Hand-over note, visit to a university robotics teaching workshop

They want a table-standing haptic device with parallel links: the student holds a handle, moves it, and feels motors push back. It is for courses on control and force feedback. The workshop will build five a year itself, with a saw, a lathe, a milling machine and hand tools. Small jobs can go out, but nobody will pay for tooling.

What the handle must do:
- Three movements: push and pull, pitch, and yaw. They ask for at least 170 mm of push and 40° each way of pitch and yaw at mid-stroke.
- Push back with 10 N sideways at the handle's tip and 25 N along it, and carry a 0.7 kg tool at the tip.
- Show no play that a hand can feel, and sense 0.05 mm of movement at the tip.
- Survive a student who leans on the tip with 50 N against the end of travel.

What it must fit:
- A dry classroom bench. The stand may take 750 mm of depth and 700 mm of width; the handle may reach out over the edge. Height up to 550 mm.
- One person carries it to the cupboard after class, so 7 kg at most.
- It should stand unfixed at the working forces. Clamping it to the bench for harder pushes is acceptable.
- Their own control box stands beside it. It supplies 24 V and gives each motor up to 5 A for two seconds, then 3.5 A. It has channels to spare, and a stop button that cuts motor power. Sensors get 5 V.

Students should see how it works, and be able to take it apart and replace a worn piece.

Money: 3,000 euros each for material, bought parts and outside work. Their own hours are not counted. They would rather spend it on good motors than on anything made to order.

The designer's answer:

**What the hand asks of the drives**

1. *Two load cases.* In use, the tip pushes back with 10 N sideways. In misuse, a hand puts 50 N on the tip at the end of travel. The first sizes the drives, the second the structure.

2. *Four legs, with the motors on a fixed hub.* A motor with its encoder weighs 285 g, too much to swing with the hand. Three legs would save a motor, but in their worst direction they give only three quarters of the sideways force: 9.7 N instead of 12.9 N. Four equal legs also mean one set of drawings and batches of 20 pieces a year.

3. *Crank and arm lengths follow from the travel.* Each crank swings 40° each way. At an elbow radius of 150.5 mm the stroke is 2 × 150.5 × sin 40° = 193 mm; 120 mm would give 154 mm. The wrists sit 128 mm from the centre of the cross, so the cranks stop pitch and yaw at up to 49°. Arms of 100 mm would tilt further but cut the sideways force to about 9.8 N.

**Keeping the handle from flopping sideways**

4. *Each link stays in its crank's plane.* Links with a ball joint at one end and a universal joint at the other would let the cross drop sideways. Here each leg has five hinges: crank, elbow, a swivel along the link, and two at the wrist. The swivel takes up twist as built.

5. *The cross is two bars that scissor.* With full pitch and yaw together, its bars must turn 35° against each other (sin 49° × sin 49° = 0.57). A solid cross would jam. With the scissor there are 18 moving bodies and 21 hinges: 6 × 18 − 5 × 21 = 3 freedoms.

6. *Bearings in wide pairs.* The 50 N hand puts 25 N across each of two legs.
   - Pivot: 25 × 456 / 19.4 = 590 N, static rating 1,270 N.
   - Elbow: 25 × 360 / 40 = 225 N, rating 430 N.
   - Swivel: 25 × 350 / 58 = 150 N, rating 275 N.
   
   Inner rings are clamped on shoulders or spacers. One outer ring of each pair is bonded last, under a light weight, which removes play without close tolerances on widths. Shields replace rubbing seals, whose drag would be felt.

7. *Links of 16 × 1 mm tube.* At the end of the swivel housing they see 25 × 290 / 166 = 44 MPa. A 12 mm tube could not house the 12 mm swivel bearings.

**Force without gear play**

8. *Rope drive, 12:1.* With the handle at 40°, ten newtons at the tip needs about 1.0 N·m at a crank, before friction; the motor gives 0.0926 N·m. A gearhead with half a degree of play would leave 1.3 mm at the elbow, and costs more than a turned capstan. So a 0.6 mm braided Vectran rope runs from a 6 mm capstan to a 72 mm drum on the crank. Its middle is glued through the capstan, so it cannot slip. At 5 A the strands differ by 1.63 / 0.036 = 45 N; a spring sets 63 N, so neither goes slack. A stay holds the capstan's far end.

9. *Encoder on the motor.* A thousand lines, counted four times and geared 12:1, resolve 0.131 mrad at the crank.

**Meeting the end of travel**

10. *A polyurethane pad at each crank.* It lies round an anvil on the cheek, inside a pocket of the drum. The hand puts up to 72 N into a link at full tilt, 83 mm from the pivot; the pad acts at 24.5 mm, so it takes about 240 N.

11. *The handle has a steel core.* The axle carries 50 × 108 / 50.3 = 107 MPa at its front bearing, and at most 50 × 80 / 23.6 = 170 MPa at the cross hole for the handle's pin, which quenched and tempered 42CrMo4 takes: it yields above 650 MPa. Its 50 mm core leaves the acetal 50 × 55 / 185 = 14.9 MPa, and that yields at about 60.

**A light stand that leaves room for the lower crank**

12. *Two slotted rails in a V.* A 5 mm aluminium plate over the same 670 × 588 mm would weigh 5.3 kg alone. The V is open where the lower crank swings. With the hub axis at 240 mm, that crank passes 10 mm above the bench.

13. *Four cheeks in a pinwheel.* Each carries one crank and motor, and screws to the end of the next. Only two corners have dowels, so the last cheek seats without forcing. A bent plate joins them to the uprights.

**Wires kept off the moving parts**

14. Nothing electrical runs along the links. Leads loop beside and behind the hub, held by ties and one clip, and plug into a junction board. Its fuses, one for each motor and one for the encoders, aren't in the model yet.

**Making five a year**

- Rails, uprights and tubes: sawn from stock.
- Apex plate and back plate: laser-cut 5052, the latter bent and then drilled.
- Cheeks, cranks, yokes, forks, stays and motor plates: milled 6061, with related seats in one set-up.
- Shafts, elbow pins, studs and axle: turned 42CrMo4. Small pins, sleeves and tension screws: 303 stainless.
- Swivel housings, link plugs, centre plug and cross tips: turned 6061. Rope springs: coiled from music wire.
- Capstans: turned 7075, with bore and journal in one chucking.
- Centre block: sintered PA12, because its wedge posts, boss and spigots come out in one piece; seats are sized afterwards.
- Stop pads: milled from polyurethane sheet. Handle: acetal rod.
- Bought: motors with encoders, bearings, rope, ferrules, shims, brackets, feet, connectors, fasteners, handle inserts, screw clamps.

**Assembly and service**

1. Join the rails, feet and uprights.
2. Build each cheek with its bearings, pad, shaft and crank. Fit the motor, wind the rope, add the stay, then tension the rope.
3. Build the links with their wrists. Press the insert into the handle, then build the cross with it.
4. Screw the cheeks together; add back plate, hub tube and board.
5. Fit the top link and the cross, then close the other legs one at a time.
6. Screw the head to the uprights and plug in.
7. Lock each crank with its zeroing screw and zero the encoder. Repeat after the rope settles.

With the rope and the capstan's nut off, two screws free a motor. Bonded bearings need heat to come out.

**Check against the brief**

- Push 170 mm: met, 193 mm.
- Pitch and yaw 40°: met, 44° at mid-stroke, and 49° with the wrists 10 mm nearer the hub.
- 10 N sideways: met for two seconds at 5 A; not shown for longer at 40°, where there is nothing to spare. A 148 mm handle, its tip 186 mm before the wrists, would give 9.9 N straight and about 8.5 N at 40°. At 105 mm the tip is 143 mm before them: 12.9 N straight, and 8.5 × 186 / 143 = 11.1 N at 40°, of which a tenth for friction would leave 10 N. That tenth is a guess and omits the moving parts' weight: measure both, and enlarge the drums if they take more. At 5 A it reaches about 16 N before friction, for two seconds. The heavier feel sideways is to be tested.
- 25 N along the handle: 4 × 1.11 / 0.155 = 28.6 N with the handle straight. The same tenth would leave 25.7 N, too close to call until friction is measured; for two seconds at 5 A it is met, with 42 N before friction.
- 0.7 kg tool: met on torque; it needs 6.9 N with its weight at the tip, or 6.9 × 173 / 143 = 8.3 N with it 30 mm before the tip, and leaves little for other forces: 12.9 - 8.3 = 4.6 N upward, before friction. Whether the workshop needs 10 N with the tool on is still to be asked; that would take stronger drives. A plain end would give it no fixing, so a brass M4 insert is pressed into the handle's tip. With the tool's weight 30 mm before the tip, the insert presses on the acetal with 6 × 6.9 × 34 / (5.6 × 8²) = 3.9 MPa, which is little for it. The insert's grip against pull and twist is to be tested.
- Sensing 0.05 mm: not shown. The encoder's step is under 0.04 mm at worst, near the stops, but the rope's stretch under motor friction adds to it and must be worked out.
- No felt play: to be tested.
- 50 N against the stops: the handle holds by calculation, and so do the bearings, at no more than an estimated 0.8 of their static rating in the far corners; the pads and the nylon centre block are to be tested.
- Stand 750 × 700 mm, height 550 mm: met, 670 × 588 mm and 470 mm.
- 7 kg: met by estimate. My first estimate was 5.5 kg; the assemblies add up to about 6 kg.
- Standing unfixed: to be tested. It should slide only above 0.6 × 59 = 35 N, but may slew from about 12 N sideways, and its front may lift from about 15 N upward. That stays open: if the test fails, the front needs weight, and the 7 kg leave about 1 kg for it. The motors alone pass 12 N with the handle straight, so the box is set to hold them to 10 N sideways while it stands free. Two screw clamps come with it and go over the rails' front ends, at the bench's edge. They open 160 mm, which leaves 160 - 33 = 127 mm for the bench top. They stay at the bench, and are on for harder pushes and wherever a student may lean on the handle; their hold at 50 N is to be tested.
- 24 V control box: met; the motors are rated at 24 V and 3.54 A, and the encoders take 5 V. There are no brakes: when the stop button cuts power, handle and tool drop to the pads, which must be tried before release.
- Open to view: met; there are no covers. Repairable: met for screwed parts; in the nylon centre block, the heat that frees the bearings may spoil their seats, so try it on a spare.
- 3,000 euros: not costed; motors, material and outside work have yet to be priced. Equal legs, rope instead of gearheads, stock profile and no tooling serve it.

**What must hold before a student leans on it**

The screw clamps are bought, and are not drawn in the model that follows. Their hold, the insert's grip and the drop to the pads are still to be tested, and all three hold up the release: a sliding stand or a falling tool can hurt a student.

design.py (build123d, millimetres) builds the pieces and their assembly, and ends with product, the parts list, where each made piece names the folder of its shop programs. Its other words: bodies: what moves as one, the first standing still; joins: how the copies of a body hold; joints: a tree, each at 0 in the pose drawn; stops: copies that meet at the end of a range; loops: pins that close a linkage; couples: gears, screws, belts and cables; springs: their two ends; cables: drawn only; order: each copy with the way it comes from, and how far; show: about six seconds of the product at work; in_place: wound, tied or threaded where it sits; yearly: how many are made in a year; spec: the ratings, loads, sizes and flows of such a product; drives: what moves each axis; tools: tool points with their payload. Part 1 of 3:

FILE: design.py
"""Parallel link haptic device: four rope-driven cranks push, pitch and yaw a handle.

Each leg has five axes (crank, elbow, swivel, wrist, wrist pin) and keeps its link in the plane of its crank.
The two bars of the cross scissor about the handle: 18 moving bodies and 21 hinges leave three freedoms, driven by four motors.
The swivels take up the links' twist as built, so that it strains no bearing. Every move ends on a crank's padded stop.
"""

import math

from build123d import *


# Linkage
HUB_HEIGHT = 240
PIVOT_RADIUS = 70  # hub axis to a crank's pivot
CRANK_LENGTH = 150  # pivot to elbow, along the crank's centre line
ELBOW_OFFSET = 12.5  # the elbow stands this far before that line
LINK_LENGTH = 360  # elbow to wrist
ARM_LENGTH = 128  # centre of the cross to a wrist
WRIST_OFFSET = 23  # the wrists lie this far behind the cross
CRANK_SWING = 40  # each way from radial to the pad; the linkage is free to 45, and the pad's squeeze takes the rest
ELBOW_SWING = (-35, 67)
WRIST_SWING = 76
PIN_SWING = 58  # the cranks meet their pads at a pitch or yaw of 49
SCISSOR_SWING = 45  # with full pitch and full yaw together, the cranks meet their pads at 35
REACH, PITCH, YAW = 331, 7, 25
CRANK_RADIUS = math.hypot(CRANK_LENGTH, ELBOW_OFFSET)
CRANK_LEAN = math.degrees(math.atan2(ELBOW_OFFSET, CRANK_LENGTH))

# Shop sizes
LEAD_IN = 0.3
CLEAR = {3: 3.4, 4: 4.5, 6: 6.6}
TAP_DRILL = {3: 2.5, 4: 3.3, 5: 4.2, 6: 5}
PITCH_OF = {3: 0.5, 4: 0.7, 5: 0.8, 6: 1}
SINK = {3: 6.8, 4: 9}
TAP_DEPTH, DRILL_DEPTH = 13, 16  # blind M4 and M5 holes
DOWEL_D, DOWEL_LENGTH, DOWEL_SEAT, DOWEL_DEPTH = 3, 16, 2.98, 10
BOND = 0.02  # play for retaining compound: a press fit would pinch the small bearings

# Ball bearings: bore, outside, width, flange, flange thickness, inner ring, shield
# A hand of 50 N bears with 25 N across each of two legs, at their wrists.
PIVOT_BEARING = (10, 22, 6, 25, 1.5, 13.8, 19.4)  # F6900ZZ, 19.4 apart: 600 N at full reach, static rating 1270 N
ELBOW_BEARING = (5, 13, 4, 15, 1, 7.6, 11.2)  # F695ZZ, 40 apart: 225 N, static rating 430 N
SWIVEL_BEARING = (8, 12, 3.5, 13.6, 0.8, 9.2, 11)  # MF128ZZ, 58 apart: 150 N, static rating 275 N
JOINT_BEARING = (3, 8, 4, 9.5, 0.9, 4.6, 6.8)  # F693ZZ, at wrists and capstans: 55 N, static rating 180 N
SCISSOR_BEARING = (8, 16, 5, 16, 0, 10.6, 14.2)  # 688ZZ, 25 apart: 270 N, static rating 590 N
PIVOT_SEAT, ELBOW_SEAT, SWIVEL_SEAT, JOINT_SEAT, SCISSOR_SEAT = (size[1] + BOND for size in (PIVOT_BEARING, ELBOW_BEARING, SWIVEL_BEARING, JOINT_BEARING, SCISSOR_BEARING))
# In every pair the inner rings are clamped on shoulders or spacers, and one outer ring is bonded against its stop.
# The other stands clear of any stop and is bonded last, under a weight of 5% of its static rating:
# the pair is preloaded whatever its widths add up to, and no nut loads the balls.
FLOAT = 0.4  # under that ring's flange
JOURNAL_RELIEF, JOURNAL_RELIEF_D, JOURNAL_SHORT = 1.5, 4.6, 1  # an M6 end's relief; its journal ends inside the last ring

# Stand: profile 30 x 30, slot 8
PROFILE = 30
PROFILE_CORNER = 2
SLOT_OPENING, SLOT_LIP, SLOT_WIDTH, SLOT_WALL, SLOT_DEPTH = 8.2, 2.1, 16.5, 4.5, 9
CORE_HOLE, CORNER_HOLE, CORNER_HOLE_PITCH = 6.8, 4.2, 23.2
RAIL_ANGLE = 22  # each side of the hub axis
APEX_Y = 188  # where the rails' centre lines cross
RAIL_START, RAIL_LENGTH = 38, 710  # stations are measured along a rail from the apex
UPRIGHT_STATION, UPRIGHT_LENGTH = 133, 304
FOOT_D, FOOT_HEIGHT, FOOT_STATIONS = 20, 3, (52, 725)
RAIL_TOP = FOOT_HEIGHT + PROFILE
BRACKET_LEG, BRACKET_WIDTH, BRACKET_WALL, BRACKET_RIB, BRACKET_HOLE = 28, 20, 4.5, 2.5, 18
PLATE = 5
APEX_SCREWS, APEX_MARGIN = (49, 74), 10  # stations
BACK_Y, BACK_HEIGHT, BACK_BEND_RADIUS, BACK_SCREW_Z = 39, 152, 6.5, 66
NOTCH_WIDTH, NOTCH_DEPTH = 16, 20  # room for the top and bottom cranks
WING_SLOT = (APEX_Y - BACK_Y - PLATE - (UPRIGHT_STATION + PROFILE / 2) * math.cos(math.radians(RAIL_ANGLE))) / math.sin(math.radians(RAIL_ANGLE))  # bend to the upright's slot
BEND_X = (UPRIGHT_STATION + PROFILE / 2) * math.sin(math.radians(RAIL_ANGLE)) - WING_SLOT * math.cos(math.radians(RAIL_ANGLE))

# Tubes
TUBE_D, TUBE_WALL = 16, 1
SPIGOT_D = 13.8  # leaves a bond line of 0.1 for epoxy
HUB_TUBE_LENGTH = 272
HUB_TUBE_FIT = 15.9  # turned where it slides between the cheeks; a link's plug in its end is screwed to the back plate

# Cheek. A leg's axes: X to the back, Y out from the hub axis, Z along the pivot toward the motor.
CHEEK_IN, CHEEK_OUT = 8, 16
BOSS_TOP, BOSS_D = 30, 28
CHEEK_FRONT, CHEEK_TOP, CHEEK_CORNER = -21, 84, 6
CHEEK_SLOPE = ((BACK_Y, 48), (22, CHEEK_TOP))
TAB_WIDTH, TAB_THICKNESS, TAB_ROOT = 14, 5, 88
ZERO_RADIUS, ZERO_HOLE = 26, 4.1  # the zeroing screw locks the crank in its radial position
ZERO_CONE = 1.2  # the hole's countersink draws the crank in from 3 degrees off
RING_Y = (CHEEK_IN + CHEEK_OUT) / 2
RING_SCREWS, RING_DOWEL = (-14, 18), -4  # each cheek is screwed to the end of the next
DOWELLED = 2  # corners of the ring: the last cheek seats on its two neighbours and the back plate, so no error is shut in
BACK_SCREWS = (2, 20)

# Motor and encoder, as sold
MOTOR_D, MOTOR_LENGTH, MOTOR_CAP = 30, 68.5, 8
MOTOR_PILOT, MOTOR_PILOT_HEIGHT, MOTOR_BOLTS, MOTOR_SHAFT, MOTOR_SHAFT_LENGTH = 13, 1.5, 22, 4, 9
MOTOR_TORQUE, TORQUE_CONSTANT, CURRENT_LIMIT = 0.0926, 0.02718, 5  # N m, N m per A, A for 2 seconds
ENCODER_WIDTH, ENCODER_NOSE, ENCODER_HEIGHT = 30, 26, 18
TERMINAL_ANGLES, TERMINAL_Z, TERMINAL_RADIUS = (200, 340), 63, 18
MOTOR_DISTANCE, MOTOR_ANGLE = 39.5, 14  # from the pivot, behind the line to the hub axis
MOTOR_AT = (MOTOR_DISTANCE * math.sin(math.radians(MOTOR_ANGLE)), PIVOT_RADIUS - MOTOR_DISTANCE * math.cos(math.radians(MOTOR_ANGLE)))
MOUNT_THICKNESS, MOUNT_SCREWS, MOUNT_EAR, MOUNT_FILLET, MOUNT_PLAY = 4, 41, 9, 7, 0.1  # the motor's plate, let into the cheek
MOUNT_FLOOR, MOUNT_FLATS = CHEEK_OUT - MOUNT_THICKNESS, 26

# Rope drive, 72 : 6
# The rope is braided Vectran, 12 strands, 430 N. Its 0.02 mm filaments bend 0.4% on the capstan, an eighth of what they bear.
# Its middle runs through the capstan and is fixed there with a drop of epoxy, so it cannot slip; over a turn stays on each side at the stops.
ROPE_D, ROPE_TURNS, ANCHOR_HOLE = 0.6, 6, 1
DRUM_PITCH_D, CAPSTAN_D = 72, 6
RATIO = DRUM_PITCH_D / CAPSTAN_D
GROOVE_LEAD, GROOVE_DEPTH, GROOVE_FLOOR, GROOVE_ANGLE = 0.8, ROPE_D / 2, 0.3, 50
CAPSTAN_NECK, CAPSTAN_NECK_D, CAPSTAN_HUB, CAPSTAN_WAY = 4.3, 5.2, 9, 12
CAPSTAN_BORE, CAPSTAN_FLOOR = MOTOR_SHAFT + BOND, CHEEK_OUT - MOTOR_SHAFT_LENGTH  # its flat floor seats on the shaft's end
CAPSTAN_FLATS, CAPSTAN_FLATS_LENGTH = 7, 3  # a thin spanner holds them, between crank and cheek, while the nut is tightened
SET_SCREW_Z, SHAFT_FLAT = 10.5, 1.6  # the set screw bears on a flat of the motor's shaft, and is tightened once the bond has cured

# The rope's spring, 9 N/mm, is set to 63 N by its length. At peak torque the back strand carries 21 to 105 N, and it stays taut
# through 3 mm of settling; the screw takes up 8 mm more. That strand has no spring, and keeps the drive stiff.
SPRING_WIRE, SPRING_D, SPRING_COILS, SPRING_FREE, SPRING_FITTED = 1, 6, 9, 21.5, 14.5
SPRING_PILOT_D, SPRING_PILOT, SPRING_GUIDE = 3.7, 1.5, 9  # the screw's pilot and the cap's stem keep it straight
SPRING_CAP, CAP_BORE_DEPTH, KNOT_HOLE, KNOT_POCKET, KNOT_DEPTH = 4.5, 8, 1, 2.5, 3
TENSION_SHANK, TENSION_HEAD, TENSION_OUT, TENSION_BORE, TENSION_BORE_DEPTH = 16, 2.5, 3, 1.5, 10
FERRULE_D, FERRULE_LENGTH = 2.5, 4  # the rope is knotted in it, so a new one needs no crimp

# The stay holds a bearing at the capstan's far end, which takes three quarters of the rope's pull off the motor
STAY_END, STAY_ARM, STAY_POST, STAY_EYE = -8, 2.5, 7, 12
STAY_SCREWS, STAY_TAP = [(x, 20.5) for x in (-14, -6)], 10

# Crank
CRANK_THICKNESS, CRANK_TIP, CRANK_END = 10, 11, CRANK_LENGTH - 1.5
DRUM_RADIUS = (DRUM_PITCH_D - ROPE_D) / 2
TAPER = math.degrees(math.acos(-DRUM_RADIUS / math.hypot(CRANK_TIP / 2, CRANK_END)) - math.atan2(CRANK_END, -CRANK_TIP / 2))
RIB, POCKET_DEPTH, STOP_POCKET_DEPTH, CRANK_HUB = 2.5, 5, 8, 18
POCKET_CORNER = 2.2  # round for a 4 mm cutter
TRUSS_Y, TRUSS_X, TRUSS_FOOT = 73, 17, 3  # the cross rib, and where the V ribs meet it and the pivot
LUG_START, LUG_LENGTH, LUG_HEIGHT, LUG_HOLE, LUG_FILLET = 62, 6, 8.5, 5, 2.2  # along and off the edge
ROPE_HOLE, ROPE_SHIFT = 1.3, 2  # chamfered where the rope leaves it, and off the middle toward its strand
PIVOT_RING_TOP = BOSS_TOP + FLOAT + PIVOT_BEARING[4]
SHAFT_HEAD, SHAFT_END = 1.6, -4.5
SHIM_D, SHIM = 16, CHEEK_IN - PIVOT_BEARING[4] - CRANK_THICKNESS / 2  # between the crank and its first bearing
THICK_WASHER = 2
SPACER_PLAY = 0.1  # on its shaft
PIVOT_SPACER = PIVOT_RING_TOP - CRANK_THICKNESS / 2 - SHIM - 2 * PIVOT_BEARING[2]

# The capstan's hub and its bearing stand this far from the crank's faces and the motor's pilot
CAPSTAN_GAP = 0.8
CAPSTAN_SHOULDER, CAPSTAN_TOP = CRANK_THICKNESS / 2 + CAPSTAN_GAP, CHEEK_OUT - MOTOR_PILOT_HEIGHT - CAPSTAN_GAP
CAPSTAN_SEAT = -CAPSTAN_SHOULDER
CAPSTAN_END = CAPSTAN_SEAT + (CAPSTAN_D - JOINT_BEARING[5]) / 2
GROOVE_START = -GROOVE_LEAD * (math.ceil(-CAPSTAN_END / GROOVE_LEAD) + 1 / 4)  # the groove meets both mouths of the anchor hole

# End stops: a polyurethane pad, 95 Shore A, lies round an anvil on the cheek, in the crank's half-round pocket
# The crank's rib meets it flat, 500 N/mm at 24.5 from the pivot. A hand of 50 N squeezes it by 1.1 degrees, and a crank let go at
# the controller's top speed by 2; should the controller fail, it takes the 1.3 J of peak torque from mid stroke within 5.
PAD_FACE, PAD_THICKNESS, PAD_HEIGHT = (19, 30), 10, 10  # along the rib, square to it, and off the cheek
PAD_BRIDGE, PAD_SCREW, PAD_HOLE, PAD_CORNER = (13, 4), (17, 7), 2.8, 1  # along the rib and off it; the holes grip the screws' ends
ANVIL_FLANK = (16, 31.5)

# Yokes and forks: width at the pin, span, ear, pin to the bar, pin to the back, width at the back, bearing seat
CRANK_YOKE = (16, 42, 4, 8.5, 16.5, 16, ELBOW_SEAT)
LINK_YOKE = (11, 42, 4, 12, 19, 13, JOINT_SEAT)
WRIST_FORK = (11, 13, 2.8, 12.5, 20.5, 8, JOINT_SEAT)
YOKE_FILLET, YOKE_MOUTH = 0.5, 0.6  # in the gap's corners, and its lead-in
TOMMY_HOLE, TOMMY_AT = 2.5, 16.5  # holds the link's yoke while its screw is tightened
ELBOW_SHOULDER, YOKE_SEAT, FORK_SEAT = (size[1] / 2 + rings[4] - rings[2] for size, rings in ((CRANK_YOKE, ELBOW_BEARING), (LINK_YOKE, JOINT_BEARING), (WRIST_FORK, JOINT_BEARING)))  # where a pin meets the inner ring
PIN_END, PIN_THREAD = 6.4, 3.4  # an M3 end beyond its shoulder, and its thread
ELBOW_END, ELBOW_THREAD = 7.5, 4.7  # an M5 end
ELBOW_BODY, EYE_WIDTH = 9.5, 10  # the stud's eye is clamped between the pin's body and a sleeve
PIN_BODY, SPIDER_COLLAR, PIN_HEAD_D, PIN_HEAD = 7.8, 5, 5.5, 2
PIN_SLOT, PIN_SLOT_DEPTH = 1, 0.9  # a driver holds the cross pin while its nut is tightened
SLOT_PLAY = 0.05  # for retaining compound

# Link
STUD_BALL, STUD_END = 13, 79
HOUSING_START, HOUSING_END, COLLAR = 10, 70, 2  # from the elbow to each bearing's flange
SWIVEL_SPACER, SWIVEL_SPACER_D, SWIVEL_SPACER_BORE = HOUSING_END - HOUSING_START - 2 * (SWIVEL_BEARING[2] - SWIVEL_BEARING[4]), 10, 8.2
SPIGOT_LENGTH = 20
LINK_TUBE_LENGTH = LINK_LENGTH - HOUSING_START - LINK_YOKE[4] - 2 * COLLAR

# Cross and handle
BLOCK, BLOCK_CHAMFER = 26, 1
BLOCK_SPIGOT_D, BLOCK_SLOT, BLOCK_LIP, BLOCK_HOLE = 13.6, 14.6, 1, 12
BLOCK_BOSS_D, BLOCK_BACK = 22, 18  # holds the rear bearing
ARM_ROOTS = (20, BLOCK / 2)  # where the upright and the level tubes begin; the upright ones stand off to clear the others
ARM_SPIGOT = 16
ARM_PIN_AT, ARM_PIN_LENGTH, ARM_PIN_HOLE = 8, 10, 3.1  # a dowel from the back clocks each end of an arm on its spigot
TIP_LENGTH, TIP_THICKNESS, TIP_FLAT, TIP_EYE = 14, 5, 12, 13
PLUG_FLATS, PLUG_LANDS, PLUG_SIDES, PLUG_BOSS = 13, 14, 14, 13
PLUG_NECK, PLUG_NECK_END, PLUG_FILLET, PLUG_RUN_OUT = 7, 16, 3.2, 0.5
AXLE_SEAT = BLOCK / 2 - BLOCK_LIP  # the front bearing's face
AXLE_SPACER = BLOCK_BACK - SCISSOR_BEARING[2] - PLUG_LANDS / 2
AXLE_GAP, AXLE_BACK = 0.3, 24.5
AXLE_KEY, AXLE_KEY_DEPTH, AXLE_KEY_PILOT, AXLE_KEY_DRILL = 3, 3, 3.1, 4  # a hexagon key holds the axle while its nut is tightened
HANDLE_D, HANDLE_START, HANDLE_LENGTH, HANDLE_NOSE = 13, 15, 105, 1.5
INSERT_HOLE, INSERT_LENGTH, INSERT_DEPTH = 5.6, 8, 12  # for the tool's M4 screw, flush with the handle's end
INSERT_D = INSERT_HOLE + 0.02  # a press fit
# The axle runs on into the handle as its core, a light press fit; a spring pin takes twist and pull.
HANDLE_BORE, HANDLE_DEPTH, HANDLE_MOUTH = 8, 54, 0.8
CORE_D, CORE_LENGTH, CORE_FILLET = HANDLE_BORE + 0.03, 50, 0.6
HANDLE_PIN_D, HANDLE_PIN_LENGTH, HANDLE_PIN_AT = 2.5, 12, 25
AXLE_FRONT = HANDLE_START + CORE_LENGTH

# Junction board, the base's connector
BOARD_WIDTH, BOARD_HEIGHT, BOARD_THICKNESS, BOARD_CORNER = 57, 118, 1.6, 3  # it comes out between the uprights
BOARD_HOLES, BOARD_HOLE, STANDOFF = (48, 109), 3.2, 8
RIBBON_PITCH, POWER_PITCH = 2.54, 3.96
SIGNAL_ROW, ENCODER_ROWS, MOTOR_ROW, MOTOR_PITCH, POWER_ROW = -24, 18, 14, 11, 41
ENCODER_AT = [(5 * RIBBON_PITCH * x, SIGNAL_ROW + ENCODER_ROWS * y) for x, y in ((-1, 1), (-1, -1), (1, -1), (1, 1))]
MOTOR_PLUG_AT = [((k - 1.5) * MOTOR_PITCH, MOTOR_ROW) for k in range(4)]
HEADER_WIDTH, HEADER_HEIGHT, HEADER_ENDS, HEADER_FLOOR = 8.9, 9, 10.2, 2.5
PLUG_WIDTH, PLUG_HEIGHT, PLUG_ENDS, PLUG_KEY = 6, 11, 7.2, 4
POWER_WIDTH, POWER_BASE, POWER_PLUG_HEIGHT, POWER_PIN, POWER_HOLE = 8.5, 3.2, 10.5, 1.1, 1.7
COUPLER_AT, COUPLER_TURN, COUPLER_LENGTH = (68, 92), 215, 20
CONTACT_GRIP = 0.01
LEAD_D, STRAND_D = 1.6, 1.2

# Strain relief of the motors' leads
TIE_Z, TIE_WIDTH, TIE_THICKNESS, TIE_HEAD = 52, 2.5, 1, (5, 3.6, 4.7)
CLIP_Z, CLIP_D, CLIP_WIDTH, CLIP_BAND, CLIP_SCREW, CLIP_END, CLIP_HOLE, CLIP_GAP = 205, 6, 10, 1.2, 11, 16, 4.4, 0.2
CLIP_GRIP, CLIP_WASHER = 2 * CLIP_BAND + CLIP_GAP, 0.8

UP = (Align.CENTER, Align.CENTER, Align.MIN)
DOWN = (Align.CENTER, Align.CENTER, Align.MAX)


def polar(radius, angle):
    return radius * math.cos(math.radians(angle)), radius * math.sin(math.radians(angle))


def half_section(*points):
    """The half section of a turned piece, from (radius, z) corners."""
    with BuildSketch(Plane.XZ) as section:
        with BuildLine():
            Polyline(*points, close=True)
        make_face()
    return section.sketch


def drilled(d, depth, pilot=None, pilot_depth=None):
    """The room of a blind hole along -z with its drill point; a tapped one has its pilot below the thread."""
    r, deep = (pilot or d) / 2, pilot_depth or depth
    step = [(d / 2, -depth), (r, -depth)] if pilot else []
    with BuildPart() as hole:
        revolve(half_section((0, 0), (d / 2, 0), *step, (r, -deep), (0, -deep - r * math.tan(math.radians(31)))), Axis.Z)
    return hole.part


def tapped(d):
    return drilled(d, TAP_DEPTH, TAP_DRILL[d], DRILL_DEPTH)


def belt(*circles):
    """The outline that a band takes round circles (x, y, radius), given anticlockwise; a radius of 0 is a corner."""
    runs = []
    for (x0, y0, r0), (x1, y1, r1) in zip(circles, circles[1:] + circles[:1]):
        out = Vector(polar(1, math.degrees(math.atan2(y1 - y0, x1 - x0) - math.acos((r0 - r1) / math.hypot(x1 - x0, y1 - y0)))))
        runs.append((Vector(x0, y0) + out * r0, Vector(x1, y1) + out * r1, r1))
    with BuildSketch() as outline:
        with BuildLine():
            for (start, end, radius), (after, *_) in zip(runs, runs[1:] + runs[:1]):
                Line(start, end)
                if radius:
                    TangentArc(end, after, tangent=end - start)
        make_face()
    return outline.sketch


def spacer_section(outside, length, ends):
    """The outside of a sleeve between inner rings; each end is bevelled down to the diameter that it bears with."""
    r, (low, high) = outside / 2, (end / 2 for end in ends)
    return [(low, 0), *[(r, r - low)] * (low < r), *[(r, length - r + high)] * (high < r), (high, length)]


def spacer(bore, outside, length, ends):
    with BuildPart() as piece:
        revolve(half_section((bore / 2, 0), *spacer_section(outside, length, ends), (bore / 2, length)), Axis.Z)
        chamfer(rims(piece, bore, 0, length), LEAD_IN)
    return piece.part


def trunnion(size, body, seat, beyond):
    """Corners of a pin's end from its body outward: shoulder for the inner ring, journal, and threaded end."""
    ring, r, end = size[5] / 2, size[0] / 2, seat + beyond
    return [*[(body / 2, seat - (body / 2 - ring))] * (body > size[5]), (ring, seat), (r, seat), (r, end - r / 5), (r - r / 5, end), (0, end)]


def m6_end(r, ring_face, end):
    """Corners from a journal's end, short of the last ring's face so that the nut clamps the rings, to the tip of its thread."""
    stop = ring_face - JOURNAL_SHORT
    return [(r, stop - LEAD_IN), (r - LEAD_IN, stop), (6 / 2, stop), (6 / 2, end - 2 * LEAD_IN), (6 / 2 - 2 * LEAD_IN, end)]


def flipped(corners):
    return [(r, -z) for r, z in reversed(corners)]


def rims(part, d, *heights):
    """The circular edges of diameter d at those heights."""
    return [e for e in part.edges().filter_by(GeomType.CIRCLE) if abs(2 * e.radius - d) < 1e-4 and any(abs(e.center().Z - z) < 1e-4 for z in heights)]


def both_sides(width):
    """The two mouths of a hole along Y through that width."""
    return [Pos(0, side * width / 2) * Rot(-side * 90, 0, 0) for side in (1, -1)]


def corners_at(sketch, *points):
    return [v for v in sketch.vertices() if any(math.dist((v.X, v.Y), p) < 1e-3 for p in points)]


# ---------------------------------------------------------------- stand


def profile_section():
    face = PROFILE / 2
    floor = SLOT_WIDTH / 2 - (SLOT_DEPTH - SLOT_WALL)
    side = [(face, SLOT_OPENING / 2), (face - SLOT_LIP, SLOT_OPENING / 2), (face - SLOT_LIP, SLOT_WIDTH / 2), (face - SLOT_WALL, SLOT_WIDTH / 2), (face - SLOT_DEPTH, floor)]
    with BuildSketch() as section:
        RectangleRounded(PROFILE, PROFILE, PROFILE_CORNER)
        with PolarLocations(0, 4):
            Polygon(*side, *[(x, -y) for x, y in reversed(side)], align=None, mode=Mode.SUBTRACT)
        Circle(CORE_HOLE / 2, mode=Mode.SUBTRACT)
        with GridLocations(CORNER_HOLE_PITCH, CORNER_HOLE_PITCH, 2, 2):
            Circle(CORNER_HOLE / 2, mode=Mode.SUBTRACT)
    return section.sketch


def make_base_rail():
    with BuildPart() as rail:
        extrude(profile_section(), RAIL_LENGTH)
    return rail.part


def make_upright():
    with BuildPart() as upright:
        extrude(profile_section(), UPRIGHT_LENGTH)
    return upright.part


def apex_holes():
    return [polar(station, -90 + side * RAIL_ANGLE) for side in (1, -1) for station in APEX_SCREWS]


def apex_outline():
    with BuildSketch() as outline:
        Polygon(*[apex_holes()[k] for k in (0, 2, 3, 1)], align=None)
        offset(amount=APEX_MARGIN)
    return outline.sketch


def make_apex_plate():
    with BuildPart() as plate:
        extrude(apex_outline(), PLATE)
        with Locations(*apex_holes()):
            Hole(CLEAR[6] / 2)
    return plate.part


def back_screw_points():
    """Where the screws of the cheeks and the hub tube pass the back plate, seen from the front: X to the right, Y up."""
    return [tuple(Vector(RING_Y, r).rotate(Axis.Z, 90 * k))[:2] for k in range(4) for r in BACK_SCREWS] + [(0, 0)]


def wing_holes():
    return [Pos(side * BEND_X) * Rot(0, -side * RAIL_ANGLE) * Pos(side * WING_SLOT, z) for side in (1, -1) for z in (BACK_SCREW_Z, -BACK_SCREW_Z)]


def make_back_plate():
    """Z to the back, from its inner face; both wings are bent back to lie on the uprights."""
    wing = polar(WING_SLOT + PROFILE / 2, RAIL_ANGLE)
    with BuildPart() as plate:
        with BuildSketch(Plane.XZ):
            with BuildLine():
                inner = FilletPolyline((-BEND_X - wing[0], wing[1]), (-BEND_X, 0), (BEND_X, 0), (BEND_X + wing[0], wing[1]), radius=BACK_BEND_RADIUS)
                offset(inner, PLATE, side=Side.RIGHT)
            make_face()
        extrude(amount=BACK_HEIGHT / 2, both=True)
        with BuildSketch():
            with GridLocations(0, BACK_HEIGHT, 1, 2):
                RectangleRounded(NOTCH_WIDTH, 2 * NOTCH_DEPTH, PLATE / 2)
        extrude(amount=-PLATE, mode=Mode.SUBTRACT)
        with Locations(*[(-x, y) for x, y in back_screw_points()]):
            Hole(CLEAR[4] / 2, PLATE)
        with GridLocations(*BOARD_HOLES, 2, 2):
            Hole(3 / 2, PLATE)
        with Locations(*wing_holes()):
            Hole(CLEAR[6] / 2, PLATE)
    return plate.part


# ---------------------------------------------------------------- hub


def tube(length):
    with BuildPart() as piece:
        with BuildSketch():
            Circle(TUBE_D / 2)
            Circle(TUBE_D / 2 - TUBE_WALL, mode=Mode.SUBTRACT)
        extrude(amount=length)
    return piece.part


def hub_tube_end():
    """The turned end, from the back."""
    r, length = HUB_TUBE_FIT / 2, BACK_Y - COLLAR - CHEEK_FRONT + 1
    return [(r - LEAD_IN, 0), (r, LEAD_IN), (r, length), (TUBE_D / 2, length + 1)]


def make_hub_tube():
    bore = TUBE_D / 2 - TUBE_WALL
    with BuildPart() as piece:
        revolve(half_section((bore, 0), *hub_tube_end(), (TUBE_D / 2, HUB_TUBE_LENGTH), (bore, HUB_TUBE_LENGTH)), Axis.Z)
    return piece.part


def cheek_outline():
    with BuildSketch() as outline:
        Polygon((CHEEK_FRONT, -CHEEK_IN), (BACK_Y, -CHEEK_IN), *CHEEK_SLOPE, (CHEEK_FRONT, CHEEK_TOP), align=None)
        with Locations((0, PIVOT_RADIUS + ZERO_RADIUS / 2)):
            SlotCenterToCenter(ZERO_RADIUS, TAB_WIDTH, rotation=90)
        fillet(corners_at(outline, CHEEK_SLOPE[1], (CHEEK_FRONT, CHEEK_TOP), (TAB_WIDTH / 2, CHEEK_TOP), (-TAB_WIDTH / 2, CHEEK_TOP)), CHEEK_CORNER)
    return outline.sketch


MOTOR_HOLES = [polar(MOTOR_BOLTS / 2, 45 + 90 * k) for k in range(4)]
MOUNT_HOLES = [(side * MOUNT_SCREWS / 2, 0) for side in (1, -1)]
MOUNT_TAPS = [(MOTOR_AT[0] + x, MOTOR_AT[1] + y) for x, y in MOUNT_HOLES]


def mount_outline(play=0):
    with BuildSketch() as outline:
        Circle(MOTOR_D / 2 + play)
        SlotCenterToCenter(MOUNT_SCREWS, MOUNT_EAR + 2 * play)
        fillet([v for v in outline.vertices() if 0 < abs(v.X) < MOTOR_D / 2], MOUNT_FILLET - play)
    return outline.sketch


def motor_plate_outline():
    """With two flats to hold it by."""
    with BuildSketch() as outline:
        add(mount_outline())
        Rectangle(2 * MOUNT_SCREWS, MOUNT_FLATS, mode=Mode.INTERSECT)
    return outline.sketch


def make_motor_plate():
    """Screwed to the motor's face; two screws beside the motor free it from the cheek."""
    with BuildPart() as plate:
        extrude(motor_plate_outline(), MOUNT_THICKNESS)
        Hole(MOTOR_PILOT / 2)
        with Locations(*MOUNT_HOLES):
            Hole(CLEAR[3] / 2)
        with Locations(*[Pos(x, y) * Rot(180, 0, 0) for x, y in MOTOR_HOLES]):
            CounterSinkHole(CLEAR[3] / 2, SINK[3] / 2, counter_sink_angle=90)
        chamfer(rims(plate, MOTOR_PILOT, MOUNT_THICKNESS), LEAD_IN)
    return plate.part


def cheek_edge_holes():
    """For the screws of the neighbouring cheek, and of the back plate."""
    return [Pos(x, -CHEEK_IN, RING_Y) * Rot(90, 0, 0) for x in RING_SCREWS] + [Pos(BACK_Y, y, RING_Y) * Rot(0, 90, 0) for y in BACK_SCREWS]


def cheek_dowel_hole():
    return Pos(RING_DOWEL, -CHEEK_IN, RING_Y) * Rot(90, 0, 0)


def stop_points(*points):
    """Places along the crank's rib and off its middle, as it lies at the back stop; then their likes at the front stop, in reverse."""
    back = [Vector(along, -off).rotate(Axis.Z, -CRANK_SWING) for along, off in points]
    both = back + [Vector(-p.X, p.Y) for p in reversed(back)]
    return [tuple(p.rotate(Axis.Z, -CRANK_LEAN) + Vector(0, PIVOT_RADIUS))[:2] for p in both]


PAD_BACK = RIB / 2 + PAD_THICKNESS
PAD_SCREWS = stop_points(PAD_SCREW)


def anvil_outline():
    with BuildSketch() as outline:
        Polygon(*reversed(stop_points(*[(along, PAD_BACK) for along in ANVIL_FLANK])), align=None)
        fillet(outline.vertices(), PAD_CORNER)
    return outline.sketch


def make_cheek():
    """Carries one crank and its motor; four of them close round the hub tube in a pinwheel."""
    with BuildPart() as cheek:
        extrude(Plane.XY.offset(CHEEK_IN) * cheek_outline(), CHEEK_OUT - CHEEK_IN)
        with Locations((0, TAB_ROOT, CHEEK_IN)):
            Box(2 * TAB_WIDTH, ZERO_RADIUS, CHEEK_OUT - CHEEK_IN - TAB_THICKNESS, align=(Align.CENTER, Align.MIN, Align.MIN), mode=Mode.SUBTRACT)
        with Locations((0, PIVOT_RADIUS, CHEEK_OUT)):
            Cylinder(BOSS_D / 2, BOSS_TOP - CHEEK_OUT, align=UP)
            Hole(PIVOT_SEAT / 2)
        extrude(Pos(*MOTOR_AT, MOUNT_FLOOR) * mount_outline(MOUNT_PLAY), MOUNT_THICKNESS, mode=Mode.SUBTRACT)
        with Locations(MOTOR_AT):
            Hole(CAPSTAN_WAY / 2)
        with Locations(*MOUNT_TAPS):
            Hole(3 / 2)
        extrude(Plane.XY.offset(CHEEK_IN - PAD_HEIGHT) * anvil_outline(), PAD_HEIGHT)
        with Locations(*PAD_SCREWS):
            Hole(3 / 2)
        with Locations((RING_DOWEL, RING_Y)):
            Hole(DOWEL_SEAT / 2)
        with Locations(*[(x, RING_Y) for x in RING_SCREWS]):
            Hole(CLEAR[4] / 2)
        with Locations(*STAY_SCREWS):
            Hole(CLEAR[3] / 2)
        with Locations((0, PIVOT_RADIUS + ZERO_RADIUS)):
            Hole(4 / 2)
        with Locations(*cheek_edge_holes()):
            add(tapped(4), mode=Mode.SUBTRACT)
        with Locations(cheek_dowel_hole()):
            add(drilled(DOWEL_D, DOWEL_DEPTH), mode=Mode.SUBTRACT)
        chamfer(rims(cheek, PIVOT_SEAT, CHEEK_IN, BOSS_TOP) + rims(cheek, DOWEL_SEAT, CHEEK_OUT), LEAD_IN)
    return cheek.part


def pad_outline():
    """A block before each flank of the anvil, and a bridge between them that stands back from the rib."""
    inner, outer = PAD_FACE
    with BuildSketch() as outline:
        Polygon(*reversed(stop_points(PAD_BRIDGE, (inner, RIB / 2), (outer, RIB / 2), (outer, PAD_BACK), (ANVIL_FLANK[0], PAD_BACK))), align=None)
        with Locations((0, PIVOT_RADIUS)):
            Circle(math.hypot(*PAD_BRIDGE), mode=Mode.SUBTRACT)
        fillet(corners_at(outline, *stop_points((ANVIL_FLANK[0], PAD_BACK))), PAD_CORNER)
    return outline.sketch


def make_stop_pad():
    """Two screws in the cheek keep it in place; the anvil takes the blow."""
    with BuildPart() as pad:
        extrude(pad_outline(), PAD_HEIGHT)
        with Locations(*PAD_SCREWS):
            Hole(PAD_HOLE / 2)
    return pad.part


def capstan_section():
    """The outside, from the journal in the stay; the neck is the groove's run-out."""
    r, neck = CAPSTAN_D / 2, CAPSTAN_NECK_D / 2
    journal = flipped(trunnion(JOINT_BEARING, CAPSTAN_D, -CAPSTAN_SEAT, PIN_END))
    return [*journal, (r, CAPSTAN_NECK), (neck, CAPSTAN_NECK), (neck, CAPSTAN_SHOULDER), (CAPSTAN_HUB / 2, CAPSTAN_SHOULDER), (CAPSTAN_HUB / 2, CAPSTAN_TOP)]


SET_SCREW_HOLE = Pos(CAPSTAN_HUB / 2, 0, SET_SCREW_Z) * Rot(0, 90, 0)
ANCHOR_MOUTH = Rot(0, 90 + math.degrees(math.atan2(GROOVE_LEAD / 2, CAPSTAN_D)), 0) * Pos(0, 0, CAPSTAN_D / 2)


def make_capstan():
    flank = GROOVE_DEPTH + 0.1
    mouth = GROOVE_FLOOR / 2 + flank * math.tan(math.radians(GROOVE_ANGLE / 2))
    root, start = CAPSTAN_D / 2 - GROOVE_DEPTH, GROOVE_START
    with BuildPart() as turn:
        with BuildLine() as path:
            Helix(GROOVE_LEAD, GROOVE_LEAD, root, center=(0, 0, start))
        sweep(half_section((root, start - GROOVE_FLOOR / 2), (root + flank, start - mouth), (root + flank, start + mouth), (root, start + GROOVE_FLOOR / 2)), path.line, is_frenet=True)
    with BuildPart() as capstan:
        revolve(half_section(*capstan_section(), (0, CAPSTAN_TOP)), Axis.Z)
        with Locations((0, 0, CAPSTAN_FLOOR)):
            Cylinder(CAPSTAN_BORE / 2, MOTOR_SHAFT_LENGTH, align=UP, mode=Mode.SUBTRACT)
        chamfer(rims(capstan, CAPSTAN_BORE, CAPSTAN_TOP), LEAD_IN)
        with Locations(SET_SCREW_HOLE):
            Hole(3 / 2, CAPSTAN_HUB / 2)
        with Locations((0, 0, CAPSTAN_SHOULDER)), GridLocations(0, CAPSTAN_FLATS + CAPSTAN_HUB, 1, 2):
            Box(CAPSTAN_HUB, CAPSTAN_HUB, CAPSTAN_FLATS_LENGTH, align=UP, mode=Mode.SUBTRACT)
        for k in range(math.ceil((CAPSTAN_NECK + mouth - start) / GROOVE_LEAD)):
            with Locations((0, 0, k * GROOVE_LEAD)):
                add(turn.part, mode=Mode.SUBTRACT)
        with Locations(ANCHOR_MOUTH):
            Hole(ANCHOR_HOLE / 2)
    return capstan.part


def stay_post():
    return belt(*[(x, y, STAY_POST / 2) for x, y in STAY_SCREWS])


def stay_outline():
    return belt(*[(x, y, STAY_POST / 2) for x, y in STAY_SCREWS], (*MOTOR_AT, STAY_EYE / 2))


def make_capstan_stay():
    """Stands on the cheek and reaches round the drum; its screws are tightened where the capstan's journal puts it."""
    with BuildPart() as stay:
        extrude(Plane.XY.offset(STAY_END) * stay_outline(), STAY_ARM)
        extrude(Plane.XY.offset(STAY_END) * stay_post(), CHEEK_IN - STAY_END)
        with Locations(MOTOR_AT):
            Hole(JOINT_SEAT / 2)
        with Locations(*STAY_SCREWS):
            Hole(TAP_DRILL[3] / 2)
        with Locations(*[(x, y, CHEEK_IN) for x, y in STAY_SCREWS]):
            Cylinder(3 / 2, STAY_TAP, align=DOWN, mode=Mode.SUBTRACT)
        chamfer(rims(stay, JOINT_SEAT, STAY_END), LEAD_IN)
    return stay.part


# ---------------------------------------------------------------- crank


def edge_frame(side):
    """On the crank's back (1) or front (-1) edge where it leaves the drum: Y along the edge, side * X off it."""
    return Rot(0, 0, side * TAPER) * Pos(side * DRUM_RADIUS)


def crank_blade():
    x, y = polar(DRUM_RADIUS, TAPER)
    with BuildSketch() as blade:
        with BuildLine():
            Polyline((x, y), (CRANK_TIP / 2, CRANK_END), (-CRANK_TIP / 2, CRANK_END), (-x, y))
            ThreePointArc((-x, y), (0, -DRUM_RADIUS), (x, y))
        make_face()
    return blade.sketch


def crank_outline():
    roots = [tuple((edge_frame(side) * Pos(0, y)).position)[:2] for side in (1, -1) for y in (LUG_START, LUG_START + LUG_LENGTH)]
    with BuildSketch() as outline:
        add(crank_blade())
        with Locations(*[edge_frame(side) * Pos(0, LUG_START + LUG_LENGTH / 2) for side in (1, -1)]):
            RectangleRounded(2 * LUG_HEIGHT, LUG_LENGTH, 1)
        fillet(corners_at(outline, *roots), LUG_FILLET)
    return outline.sketch


def crank_pockets():
    """Four triangles between the ribs of the truss, and the half round in which the stop pad lies, each with its depth."""
    with BuildSketch() as pockets:
        offset(crank_blade(), -RIB)
        with Locations((0, 0), (0, TRUSS_Y)):
            Rectangle(DRUM_PITCH_D, RIB, mode=Mode.SUBTRACT)
        for side in (1, -1):
            SlotCenterPoint((side * (TRUSS_FOOT + TRUSS_X) / 2, TRUSS_Y / 2), (side * TRUSS_X, TRUSS_Y), RIB, mode=Mode.SUBTRACT)
        Polygon((-TRUSS_FOOT, 0), (TRUSS_FOOT, 0), *[(side * (TRUSS_FOOT + (TRUSS_X - TRUSS_FOOT) * (ZERO_RADIUS + 4) / TRUSS_Y), ZERO_RADIUS + 4) for side in (1, -1)], align=None, mode=Mode.SUBTRACT)
        Circle(CRANK_HUB / 2, mode=Mode.SUBTRACT)
        with Locations((0, CRANK_END)):
            Rectangle(DRUM_PITCH_D, 2 * (DRILL_DEPTH + RIB), mode=Mode.SUBTRACT)
    with BuildSketch() as rounded:
        for face in pockets.faces():
            add(offset(offset(face, -POCKET_CORNER, mode=Mode.PRIVATE), POCKET_CORNER, mode=Mode.PRIVATE))
    return [(face, POCKET_DEPTH if face.center().Y > 0 else STOP_POCKET_DEPTH) for face in rounded.faces()]


def lug_frame(side):
    """On the tip side of a lug, Z along the rope toward the tip."""
    return edge_frame(side) * Pos(side * LUG_HOLE, LUG_START + LUG_LENGTH, -side * ROPE_SHIFT) * Rot(-90, 0, 0)


ZERO_AT = polar(ZERO_RADIUS, 90 + CRANK_LEAN)
CRANK_TIP_HOLE = Pos(0, CRANK_END) * Rot(-90, 0, 0)
ROPE_MOUTH = lug_frame(1) * Pos(0, 0, -LUG_LENGTH) * Rot(180, 0, 0)


def make_crank():
    with BuildPart() as crank:
        extrude(crank_outline(), CRANK_THICKNESS / 2, both=True)
        for pocket, depth in crank_pockets():
            extrude(Pos(0, 0, CRANK_THICKNESS / 2) * pocket, depth, dir=(0, 0, -1), mode=Mode.SUBTRACT)
        Hole(PIVOT_BEARING[0] / 2)
        with Locations((*ZERO_AT, CRANK_THICKNESS / 2)):
            CounterSinkHole(ZERO_HOLE / 2, ZERO_HOLE / 2 + ZERO_CONE, counter_sink_angle=90)
        with Locations(CRANK_TIP_HOLE):
            add(tapped(4), mode=Mode.SUBTRACT)
        with Locations(lug_frame(-1)):
            Hole(3 / 2, LUG_LENGTH + LUG_FILLET)
        with Locations(ROPE_MOUTH):
            CounterSinkHole(ROPE_HOLE / 2, ROPE_HOLE / 2 + LEAD_IN, LUG_LENGTH + LUG_FILLET, 90)
        chamfer(rims(crank, PIVOT_BEARING[0], CRANK_THICKNESS / 2), LEAD_IN)
    return crank.part


def pivot_shaft_section():
    """One journal for the crank and both bearings, and the head."""
    r, head, top = PIVOT_BEARING[0] / 2, PIVOT_BEARING[5] / 2, PIVOT_RING_TOP + SHAFT_HEAD
    return [(r - LEAD_IN, SHAFT_END), (r, SHAFT_END + LEAD_IN), (r, PIVOT_RING_TOP), (head, PIVOT_RING_TOP), (head, top - LEAD_IN), (head - LEAD_IN, top), (0, top)]


def make_pivot_shaft():
    """Its screw draws crank, shim, inner rings and spacer against its head."""
    with BuildPart() as shaft:
        revolve(half_section((0, SHAFT_END), *pivot_shaft_section()), Axis.Z)
        with Locations(Pos(0, 0, SHAFT_END) * Rot(180, 0, 0)):
            add(tapped(5), mode=Mode.SUBTRACT)
        chamfer(rims(shaft, 5, SHAFT_END), LEAD_IN)
    return shaft.part


# Bore, outside, length, and the diameter of each end face
SPACERS = {
    "Pivot spacer": (PIVOT_BEARING[0] + SPACER_PLAY, PIVOT_BEARING[5], PIVOT_SPACER, [PIVOT_BEARING[5]] * 2),
    "Elbow sleeve": (ELBOW_BEARING[0] + SPACER_PLAY, ELBOW_BODY, ELBOW_SHOULDER - EYE_WIDTH / 2, [ELBOW_BODY, ELBOW_BEARING[5]]),
    "Axle spacer": (SCISSOR_BEARING[0] + SPACER_PLAY, SCISSOR_BEARING[5], AXLE_SPACER, [SCISSOR_BEARING[5]] * 2),
}


def make_pivot_spacer():
    return spacer(*SPACERS["Pivot spacer"])


def spring_seat(thickness, pilot):
    """Corners of a disc that the spring stands on, and of the pilot that centres it."""
    r, top = SPRING_PILOT_D / 2, thickness + pilot
    return [(SPRING_D / 2, 0), (SPRING_D / 2, thickness), (r, thickness), (r, top - LEAD_IN), (r - LEAD_IN, top)]


def make_tension_screw():
    """Hollow M3 screw with a knurled head: backing it out of the lug squeezes the rope's spring, and a nut locks it."""
    top = TENSION_HEAD + SPRING_PILOT
    with BuildPart() as screw:
        revolve(half_section((0, 0), *spring_seat(TENSION_HEAD, SPRING_PILOT), (0, top)), Axis.Z)
        Cylinder(3 / 2, TENSION_SHANK, align=DOWN)
        chamfer(rims(screw, 3, -TENSION_SHANK), LEAD_IN)
        Hole(ROPE_HOLE / 2)
        with Locations((0, 0, top)):
            add(drilled(TENSION_BORE, TENSION_BORE_DEPTH), mode=Mode.SUBTRACT)
        chamfer(rims(screw, ROPE_HOLE, -TENSION_SHANK) + rims(screw, TENSION_BORE, top), LEAD_IN)
    return screw.part


def make_rope_spring():
    """The rope runs through it, from the tension screw to the cap."""
    return make_ring(SPRING_D - 2 * SPRING_WIRE, SPRING_D, SPRING_FITTED)


def make_spring_cap():
    """The rope runs through its stem and is knotted in its pocket."""
    top = SPRING_CAP + SPRING_GUIDE
    with BuildPart() as cap:
        revolve(half_section((0, 0), *spring_seat(SPRING_CAP, SPRING_GUIDE), (0, top)), Axis.Z)
        Hole(KNOT_HOLE / 2)
        with Locations((0, 0, top)):
            add(drilled(TENSION_BORE, CAP_BORE_DEPTH), mode=Mode.SUBTRACT)
        with Locations(Rot(180, 0, 0)):
            add(drilled(KNOT_POCKET, KNOT_DEPTH), mode=Mode.SUBTRACT)
        chamfer(rims(cap, TENSION_BORE, top) + rims(cap, KNOT_POCKET, 0), LEAD_IN)
    return cap.part


# ---------------------------------------------------------------- elbow, link and wrist


def yoke_outline(size):
    width, _, _, _, back, heel, _ = size
    return belt((0, 0, width / 2), (back, -heel / 2, 0), (back, heel / 2, 0))


def yoke(size):
    """Two ears with bearing seats on Z, joined by a bar at +X; the upper ear stands clear of its bearing's flange."""
    width, span, ear, bar, _, _, seat = size
    gap, crown = span - 2 * ear, -width / 2
    with BuildPart() as piece:
        extrude(Plane.XY.offset(-span / 2) * yoke_outline(size), span - FLOAT)
        with BuildSketch(Plane.XZ):
            with Locations((bar, 0)):
                RectangleRounded(bar + width, gap, YOKE_FILLET, align=(Align.MAX, Align.CENTER))
            Polygon((crown, -gap / 2 - YOKE_MOUTH), (crown + gap / 2 + YOKE_MOUTH, 0), (crown, gap / 2 + YOKE_MOUTH), align=None)
            with Locations((bar, 0)):
                Rectangle(span, span, align=(Align.MIN, Align.CENTER), mode=Mode.SUBTRACT)
        extrude(amount=width, both=True, mode=Mode.SUBTRACT)
        Hole(seat / 2)
        chamfer(rims(piece, seat, span / 2 - FLOAT, -span / 2), LEAD_IN)
    return piece.part


def make_crank_yoke():
    with BuildPart() as piece:
        add(yoke(CRANK_YOKE))
        with Locations((ELBOW_OFFSET, CRANK_END - CRANK_LENGTH)):  # the slot that clocks it on the crank's tip
            Box(CRANK_TIP, CRANK_TIP, CRANK_THICKNESS + SLOT_PLAY, align=(Align.CENTER, Align.MAX, Align.CENTER), mode=Mode.SUBTRACT)
        with Locations(Pos(ELBOW_OFFSET) * Rot(-90, 0, 0)):
            Hole(CLEAR[4] / 2)
    return piece.part


TOMMY_MOUTH = Pos(TOMMY_AT) * both_sides(LINK_YOKE[5])[0]


def make_link_yoke():
    with BuildPart() as piece:
        add(yoke(LINK_YOKE))
        with Locations(Pos(LINK_YOKE[3]) * Rot(0, -90, 0)):
            CounterSinkHole(CLEAR[4] / 2, SINK[4] / 2, counter_sink_angle=90)
        with Locations(TOMMY_MOUTH):
            Hole(TOMMY_HOLE / 2)
    return piece.part


def make_wrist_fork():
    """It narrows toward its back, to swing past the ears of the link's yoke."""
    with BuildPart() as piece:
        add(yoke(WRIST_FORK))
        with Locations(Pos(WRIST_FORK[3]) * Rot(0, -90, 0)):
            Hole(4 / 2, WRIST_FORK[4] - WRIST_FORK[3])
    return piece.part


def elbow_pin_section():
    """A short end and the body; from there on the journal runs through the stud's eye and the sleeve."""
    end = trunnion(ELBOW_BEARING, ELBOW_BODY, ELBOW_SHOULDER, ELBOW_END)
    return [*flipped(end), (ELBOW_BODY / 2, -EYE_WIDTH / 2), (ELBOW_BEARING[0] / 2, -EYE_WIDTH / 2), *end[-3:]]


def make_elbow_pin():
    with BuildPart() as pin:
        revolve(half_section(*elbow_pin_section()), Axis.Z)
    return pin.part


def make_elbow_sleeve():
    return spacer(*SPACERS["Elbow sleeve"])


def spider_section():
    neck = JOINT_BEARING[5]
    half = [(PIN_BODY / 2, SPIDER_COLLAR / 2), (neck / 2, SPIDER_COLLAR / 2), *trunnion(JOINT_BEARING, neck, YOKE_SEAT, PIN_END)]
    return flipped(half) + half


def make_spider():
    """The wrist's long pin; the cross pin slips through its collar, and clamps it between two inner rings."""
    r = (JOINT_BEARING[0] + BOND) / 2
    with BuildPart() as spider:
        revolve(half_section(*spider_section()), Axis.Z)
        Box(PIN_BODY, 2 * FORK_SEAT, LINK_LENGTH, mode=Mode.INTERSECT)
        with Locations(*both_sides(2 * FORK_SEAT)):
            CounterSinkHole(r, r + LEAD_IN, FORK_SEAT, 90)
    return spider.part


def cross_pin_section():
    """The M3 end, the journal, and the head, which bears on the outer bearing's inner ring."""
    r, head, under = JOINT_BEARING[0] / 2, PIN_HEAD_D / 2, FORK_SEAT + JOINT_BEARING[2]
    end = flipped(trunnion(JOINT_BEARING, 0, FORK_SEAT, PIN_END)[-3:])
    return [*end, (r, under), (head, under), (head, under + PIN_HEAD - LEAD_IN), (head - LEAD_IN, under + PIN_HEAD), (0, under + PIN_HEAD)]


def make_cross_pin():
    with BuildPart() as pin:
        revolve(half_section(*cross_pin_section()), Axis.Z)
        with Locations(pin.faces().sort_by(Axis.Z)[-1].center()):
            Box(2 * PIN_HEAD_D, PIN_SLOT, PIN_SLOT_DEPTH, align=DOWN, mode=Mode.SUBTRACT)
    return pin.part


SWIVEL_RING_TOP = HOUSING_END + SWIVEL_BEARING[4]


def stud_section():
    """From the ball's equator: shoulder, journal for two bearings and their spacer, M6 end."""
    ball, ring, r, shoulder = STUD_BALL / 2, SWIVEL_BEARING[5] / 2, SWIVEL_BEARING[0] / 2, HOUSING_START - SWIVEL_BEARING[4]
    return [(ball, 0), (ball, shoulder - (ball - ring)), (ring, shoulder), (r, shoulder), *m6_end(r, SWIVEL_RING_TOP, STUD_END)]

def make_swivel_stud():
    eye = (ELBOW_BEARING[0] + BOND) / 2
    with BuildPart() as stud:
        with BuildSketch(Plane.XZ):
            with BuildLine():
                Polyline(*stud_section(), (0, STUD_END), (0, -STUD_BALL / 2))
                CenterArc((0, 0), STUD_BALL / 2, -90, 90)
            make_face()
        revolve(axis=Axis.Z)
        with Locations((0, 0, SWIVEL_RING_TOP - JOURNAL_SHORT)):
            add(make_ring(JOURNAL_RELIEF_D, STUD_BALL, JOURNAL_RELIEF), mode=Mode.SUBTRACT)
        Box(2 * STUD_BALL, EYE_WIDTH, LINK_LENGTH, mode=Mode.INTERSECT)
        with Locations(*both_sides(EYE_WIDTH)):
            CounterSinkHole(eye, eye + LEAD_IN, EYE_WIDTH / 2, 90)
    return stud.part


def make_swivel_spacer():
    """The stud's nut tightens on it, through both inner rings."""
    return make_ring(SWIVEL_SPACER_BORE, SWIVEL_SPACER_D, SWIVEL_SPACER)


def make_swivel_housing():
    length = HOUSING_END - HOUSING_START - FLOAT
    with BuildPart() as housing:
        Cylinder(TUBE_D / 2, COLLAR, align=UP)
        Cylinder(SPIGOT_D / 2, length, align=UP)
        Hole(SWIVEL_SEAT / 2)
        chamfer(rims(housing, SPIGOT_D, length) + rims(housing, SWIVEL_SEAT, 0, length), LEAD_IN)
    return housing.part


def make_link_tube():
    return tube(LINK_TUBE_LENGTH)


def make_link_plug():
    with BuildPart() as plug:
        Cylinder(HUB_TUBE_FIT / 2, COLLAR, align=UP)
        Cylinder(SPIGOT_D / 2, COLLAR + SPIGOT_LENGTH, align=UP)
        chamfer(rims(plug, SPIGOT_D, COLLAR + SPIGOT_LENGTH), 2 * LEAD_IN)
        Hole(TAP_DRILL[4] / 2)
        with Locations(Rot(180, 0, 0)):
            Cylinder(4 / 2, TAP_DEPTH, align=DOWN, mode=Mode.SUBTRACT)
        chamfer(rims(plug, 4, 0), LEAD_IN)
    return plug.part


# ---------------------------------------------------------------- cross and handle


def from_back(z):
    """On an arm's back, Z out of the tube."""
    return Pos(0, TUBE_D / 2, z) * Rot(-90, 0, 0)


def arm_holes(root):
    return [from_back(z) for z in (ARM_PIN_AT, ARM_LENGTH - TIP_LENGTH - root - ARM_PIN_AT)]


def arm_tube(root):
    with BuildPart() as arm:
        add(tube(ARM_LENGTH - TIP_LENGTH - root))
        with Locations(*arm_holes(root)):
            Cylinder(ARM_PIN_HOLE / 2, TUBE_D / 2, align=DOWN, mode=Mode.SUBTRACT)
    return arm.part


def make_cross_arm():
    return arm_tube(ARM_ROOTS[1])


def make_short_arm():
    return arm_tube(ARM_ROOTS[0])


def make_cross_tip():
    """Z out along the arm, Y to the back; the fork sits on the back flat, against its shoulder."""
    with BuildPart() as tip:
        Sphere(TIP_EYE / 2, arc_size1=0, align=UP)
        Cylinder(TIP_EYE / 2, TIP_FLAT, align=DOWN)
        with Locations((0, 0, -TIP_FLAT)):
            Cylinder(TUBE_D / 2, TIP_LENGTH - TIP_FLAT, align=DOWN)
            Cylinder(SPIGOT_D / 2, TIP_LENGTH - TIP_FLAT + ARM_SPIGOT, align=DOWN)
        chamfer(rims(tip, SPIGOT_D, -TIP_LENGTH - ARM_SPIGOT), 2 * LEAD_IN)
        with Locations((0, (TIP_THICKNESS + TUBE_D) / 2, -WRIST_FORK[1] / 2), (0, -(TIP_THICKNESS + TUBE_D) / 2, -TIP_FLAT)):
            Box(2 * TUBE_D, TUBE_D, 2 * TUBE_D, align=UP, mode=Mode.SUBTRACT)
        with Locations(Rot(90, 0, 0)):
            Hole(CLEAR[4] / 2)
        with Locations(from_back(-TIP_LENGTH - ARM_PIN_AT)):
            Hole(DOWEL_SEAT / 2)
    return tip.part


BLOCK_PINS = [(side * (ARM_ROOTS[1] + ARM_PIN_AT), 0, 0) for side in (1, -1)]


def make_centre_block():
    """Carries the level arms on X, and the scissor's bearings on Y; the upright bar swings between its two wedge-shaped posts."""
    apex, wing = PLUG_NECK / 2 / math.cos(math.radians(SCISSOR_SWING)), polar(BLOCK, 90 - SCISSOR_SWING)
    post = [(apex + wing[0], -wing[1]), (apex, 0), (apex + wing[0], wing[1])]
    with BuildPart() as block:
        Box(BLOCK, BLOCK, BLOCK)
        chamfer(block.edges(), BLOCK_CHAMFER)
        with BuildSketch(Plane.XZ):
            Polygon(*post, *[(-x, -z) for x, z in post], align=None)
        extrude(amount=BLOCK_SLOT / 2, both=True, mode=Mode.SUBTRACT)
        with Locations(*[Rot(0, side * 90, 0) * Pos(0, 0, BLOCK / 2) for side in (1, -1)]):
            Cylinder(BLOCK_SPIGOT_D / 2, ARM_SPIGOT, align=UP)
        chamfer([edge for face in block.faces().sort_by(Axis.X)[:: len(block.faces()) - 1] for edge in face.edges()], 2 * LEAD_IN)
        with Locations(Pos(0, BLOCK_BACK) * Rot(-90, 0, 0)):
            Cylinder(BLOCK_BOSS_D / 2, BLOCK_BACK - BLOCK / 2, align=DOWN)
            CounterSinkHole(SCISSOR_SEAT / 2, SCISSOR_SEAT / 2 + LEAD_IN, BLOCK_BACK + AXLE_SEAT, 90)
            Hole(BLOCK_HOLE / 2)
        with Locations(*[Pos(at) * Rot(90, 0, 0) for at in BLOCK_PINS]):
            Hole(DOWEL_SEAT / 2)
    return block.part


def plug_outline():
    """Seen from the back, its Y along the arms: a boss, two necks, and wedges that run out past the shoulders."""
    neck, slope = PLUG_NECK / 2, (PLUG_SIDES - PLUG_NECK) / 2 / (ARM_ROOTS[0] - PLUG_NECK_END)
    past = (neck + slope * TUBE_D / 2, PLUG_NECK_END + TUBE_D / 2)
    side = [(past[0], -past[1]), (neck, -PLUG_NECK_END), (neck, PLUG_NECK_END), past]
    with BuildSketch() as outline:
        Polygon(*side, *[(-x, -y) for x, y in side], align=None)
        Circle(PLUG_BOSS / 2)
        fillet([v for v in outline.vertices() if abs(abs(v.X) - neck) < 1e-3], PLUG_FILLET)
    return outline.sketch


PLUG_PINS = [(0, 0, side * (ARM_ROOTS[0] + ARM_PIN_AT)) for side in (1, -1)]


def make_centre_plug():
    """The middle of the upright bar; its two lands are clamped on the axle between the scissor's inner rings."""
    root, bore = ARM_ROOTS[0], (SCISSOR_BEARING[0] + BOND) / 2
    with BuildPart() as plug:
        extrude(Plane.XZ * plug_outline(), PLUG_FLATS / 2, both=True)
        Box(2 * TUBE_D, TUBE_D, 2 * root, mode=Mode.INTERSECT)
        with Locations(*pair([Pos()], PLUG_NECK_END)):
            add(make_ring(TUBE_D, 2 * TUBE_D, root), mode=Mode.SUBTRACT)
        with Locations(*pair([Pos()], root)):
            Cylinder(SPIGOT_D / 2, ARM_SPIGOT, align=UP)
        chamfer(rims(plug, SPIGOT_D, root + ARM_SPIGOT, -root - ARM_SPIGOT), 2 * LEAD_IN)
        with GridLocations(0, PLUG_FLATS + TUBE_D, 1, 2):
            Box(TUBE_D, TUBE_D, 2 * (root + PLUG_RUN_OUT), mode=Mode.SUBTRACT)
        with Locations(Rot(90, 0, 0)):
            Cylinder(SCISSOR_BEARING[5] / 2, PLUG_LANDS)
        with Locations(*both_sides(PLUG_LANDS)):
            CounterSinkHole(bore, bore + LEAD_IN, PLUG_LANDS / 2, 90)
        with Locations(*[Pos(at) * Rot(90, 0, 0) for at in PLUG_PINS]):
            Hole(DOWEL_SEAT / 2)
    return plug.part


def axle_section():
    """The nut's M6 end, the journal, the shoulder for the front bearing, the flange that the handle seats on, and the handle's core."""
    r, ring, flange, under = SCISSOR_BEARING[0] / 2, SCISSOR_BEARING[5] / 2, HANDLE_D / 2, BLOCK / 2 + AXLE_GAP
    return [
        *flipped(m6_end(r, BLOCK_BACK, AXLE_BACK)), (r, AXLE_SEAT), (ring, AXLE_SEAT), (ring, under),
        (flange, under), (flange, HANDLE_START), (CORE_D / 2, HANDLE_START), (CORE_D / 2, AXLE_FRONT - 4 * LEAD_IN), (CORE_D / 2 - LEAD_IN, AXLE_FRONT),
    ]


def handle_pin_hole(d):
    """The mouth of the spring pin's hole on that diameter, measured from the handle's seat."""
    return Pos(d / 2, 0, HANDLE_PIN_AT) * Rot(0, 90, 0)
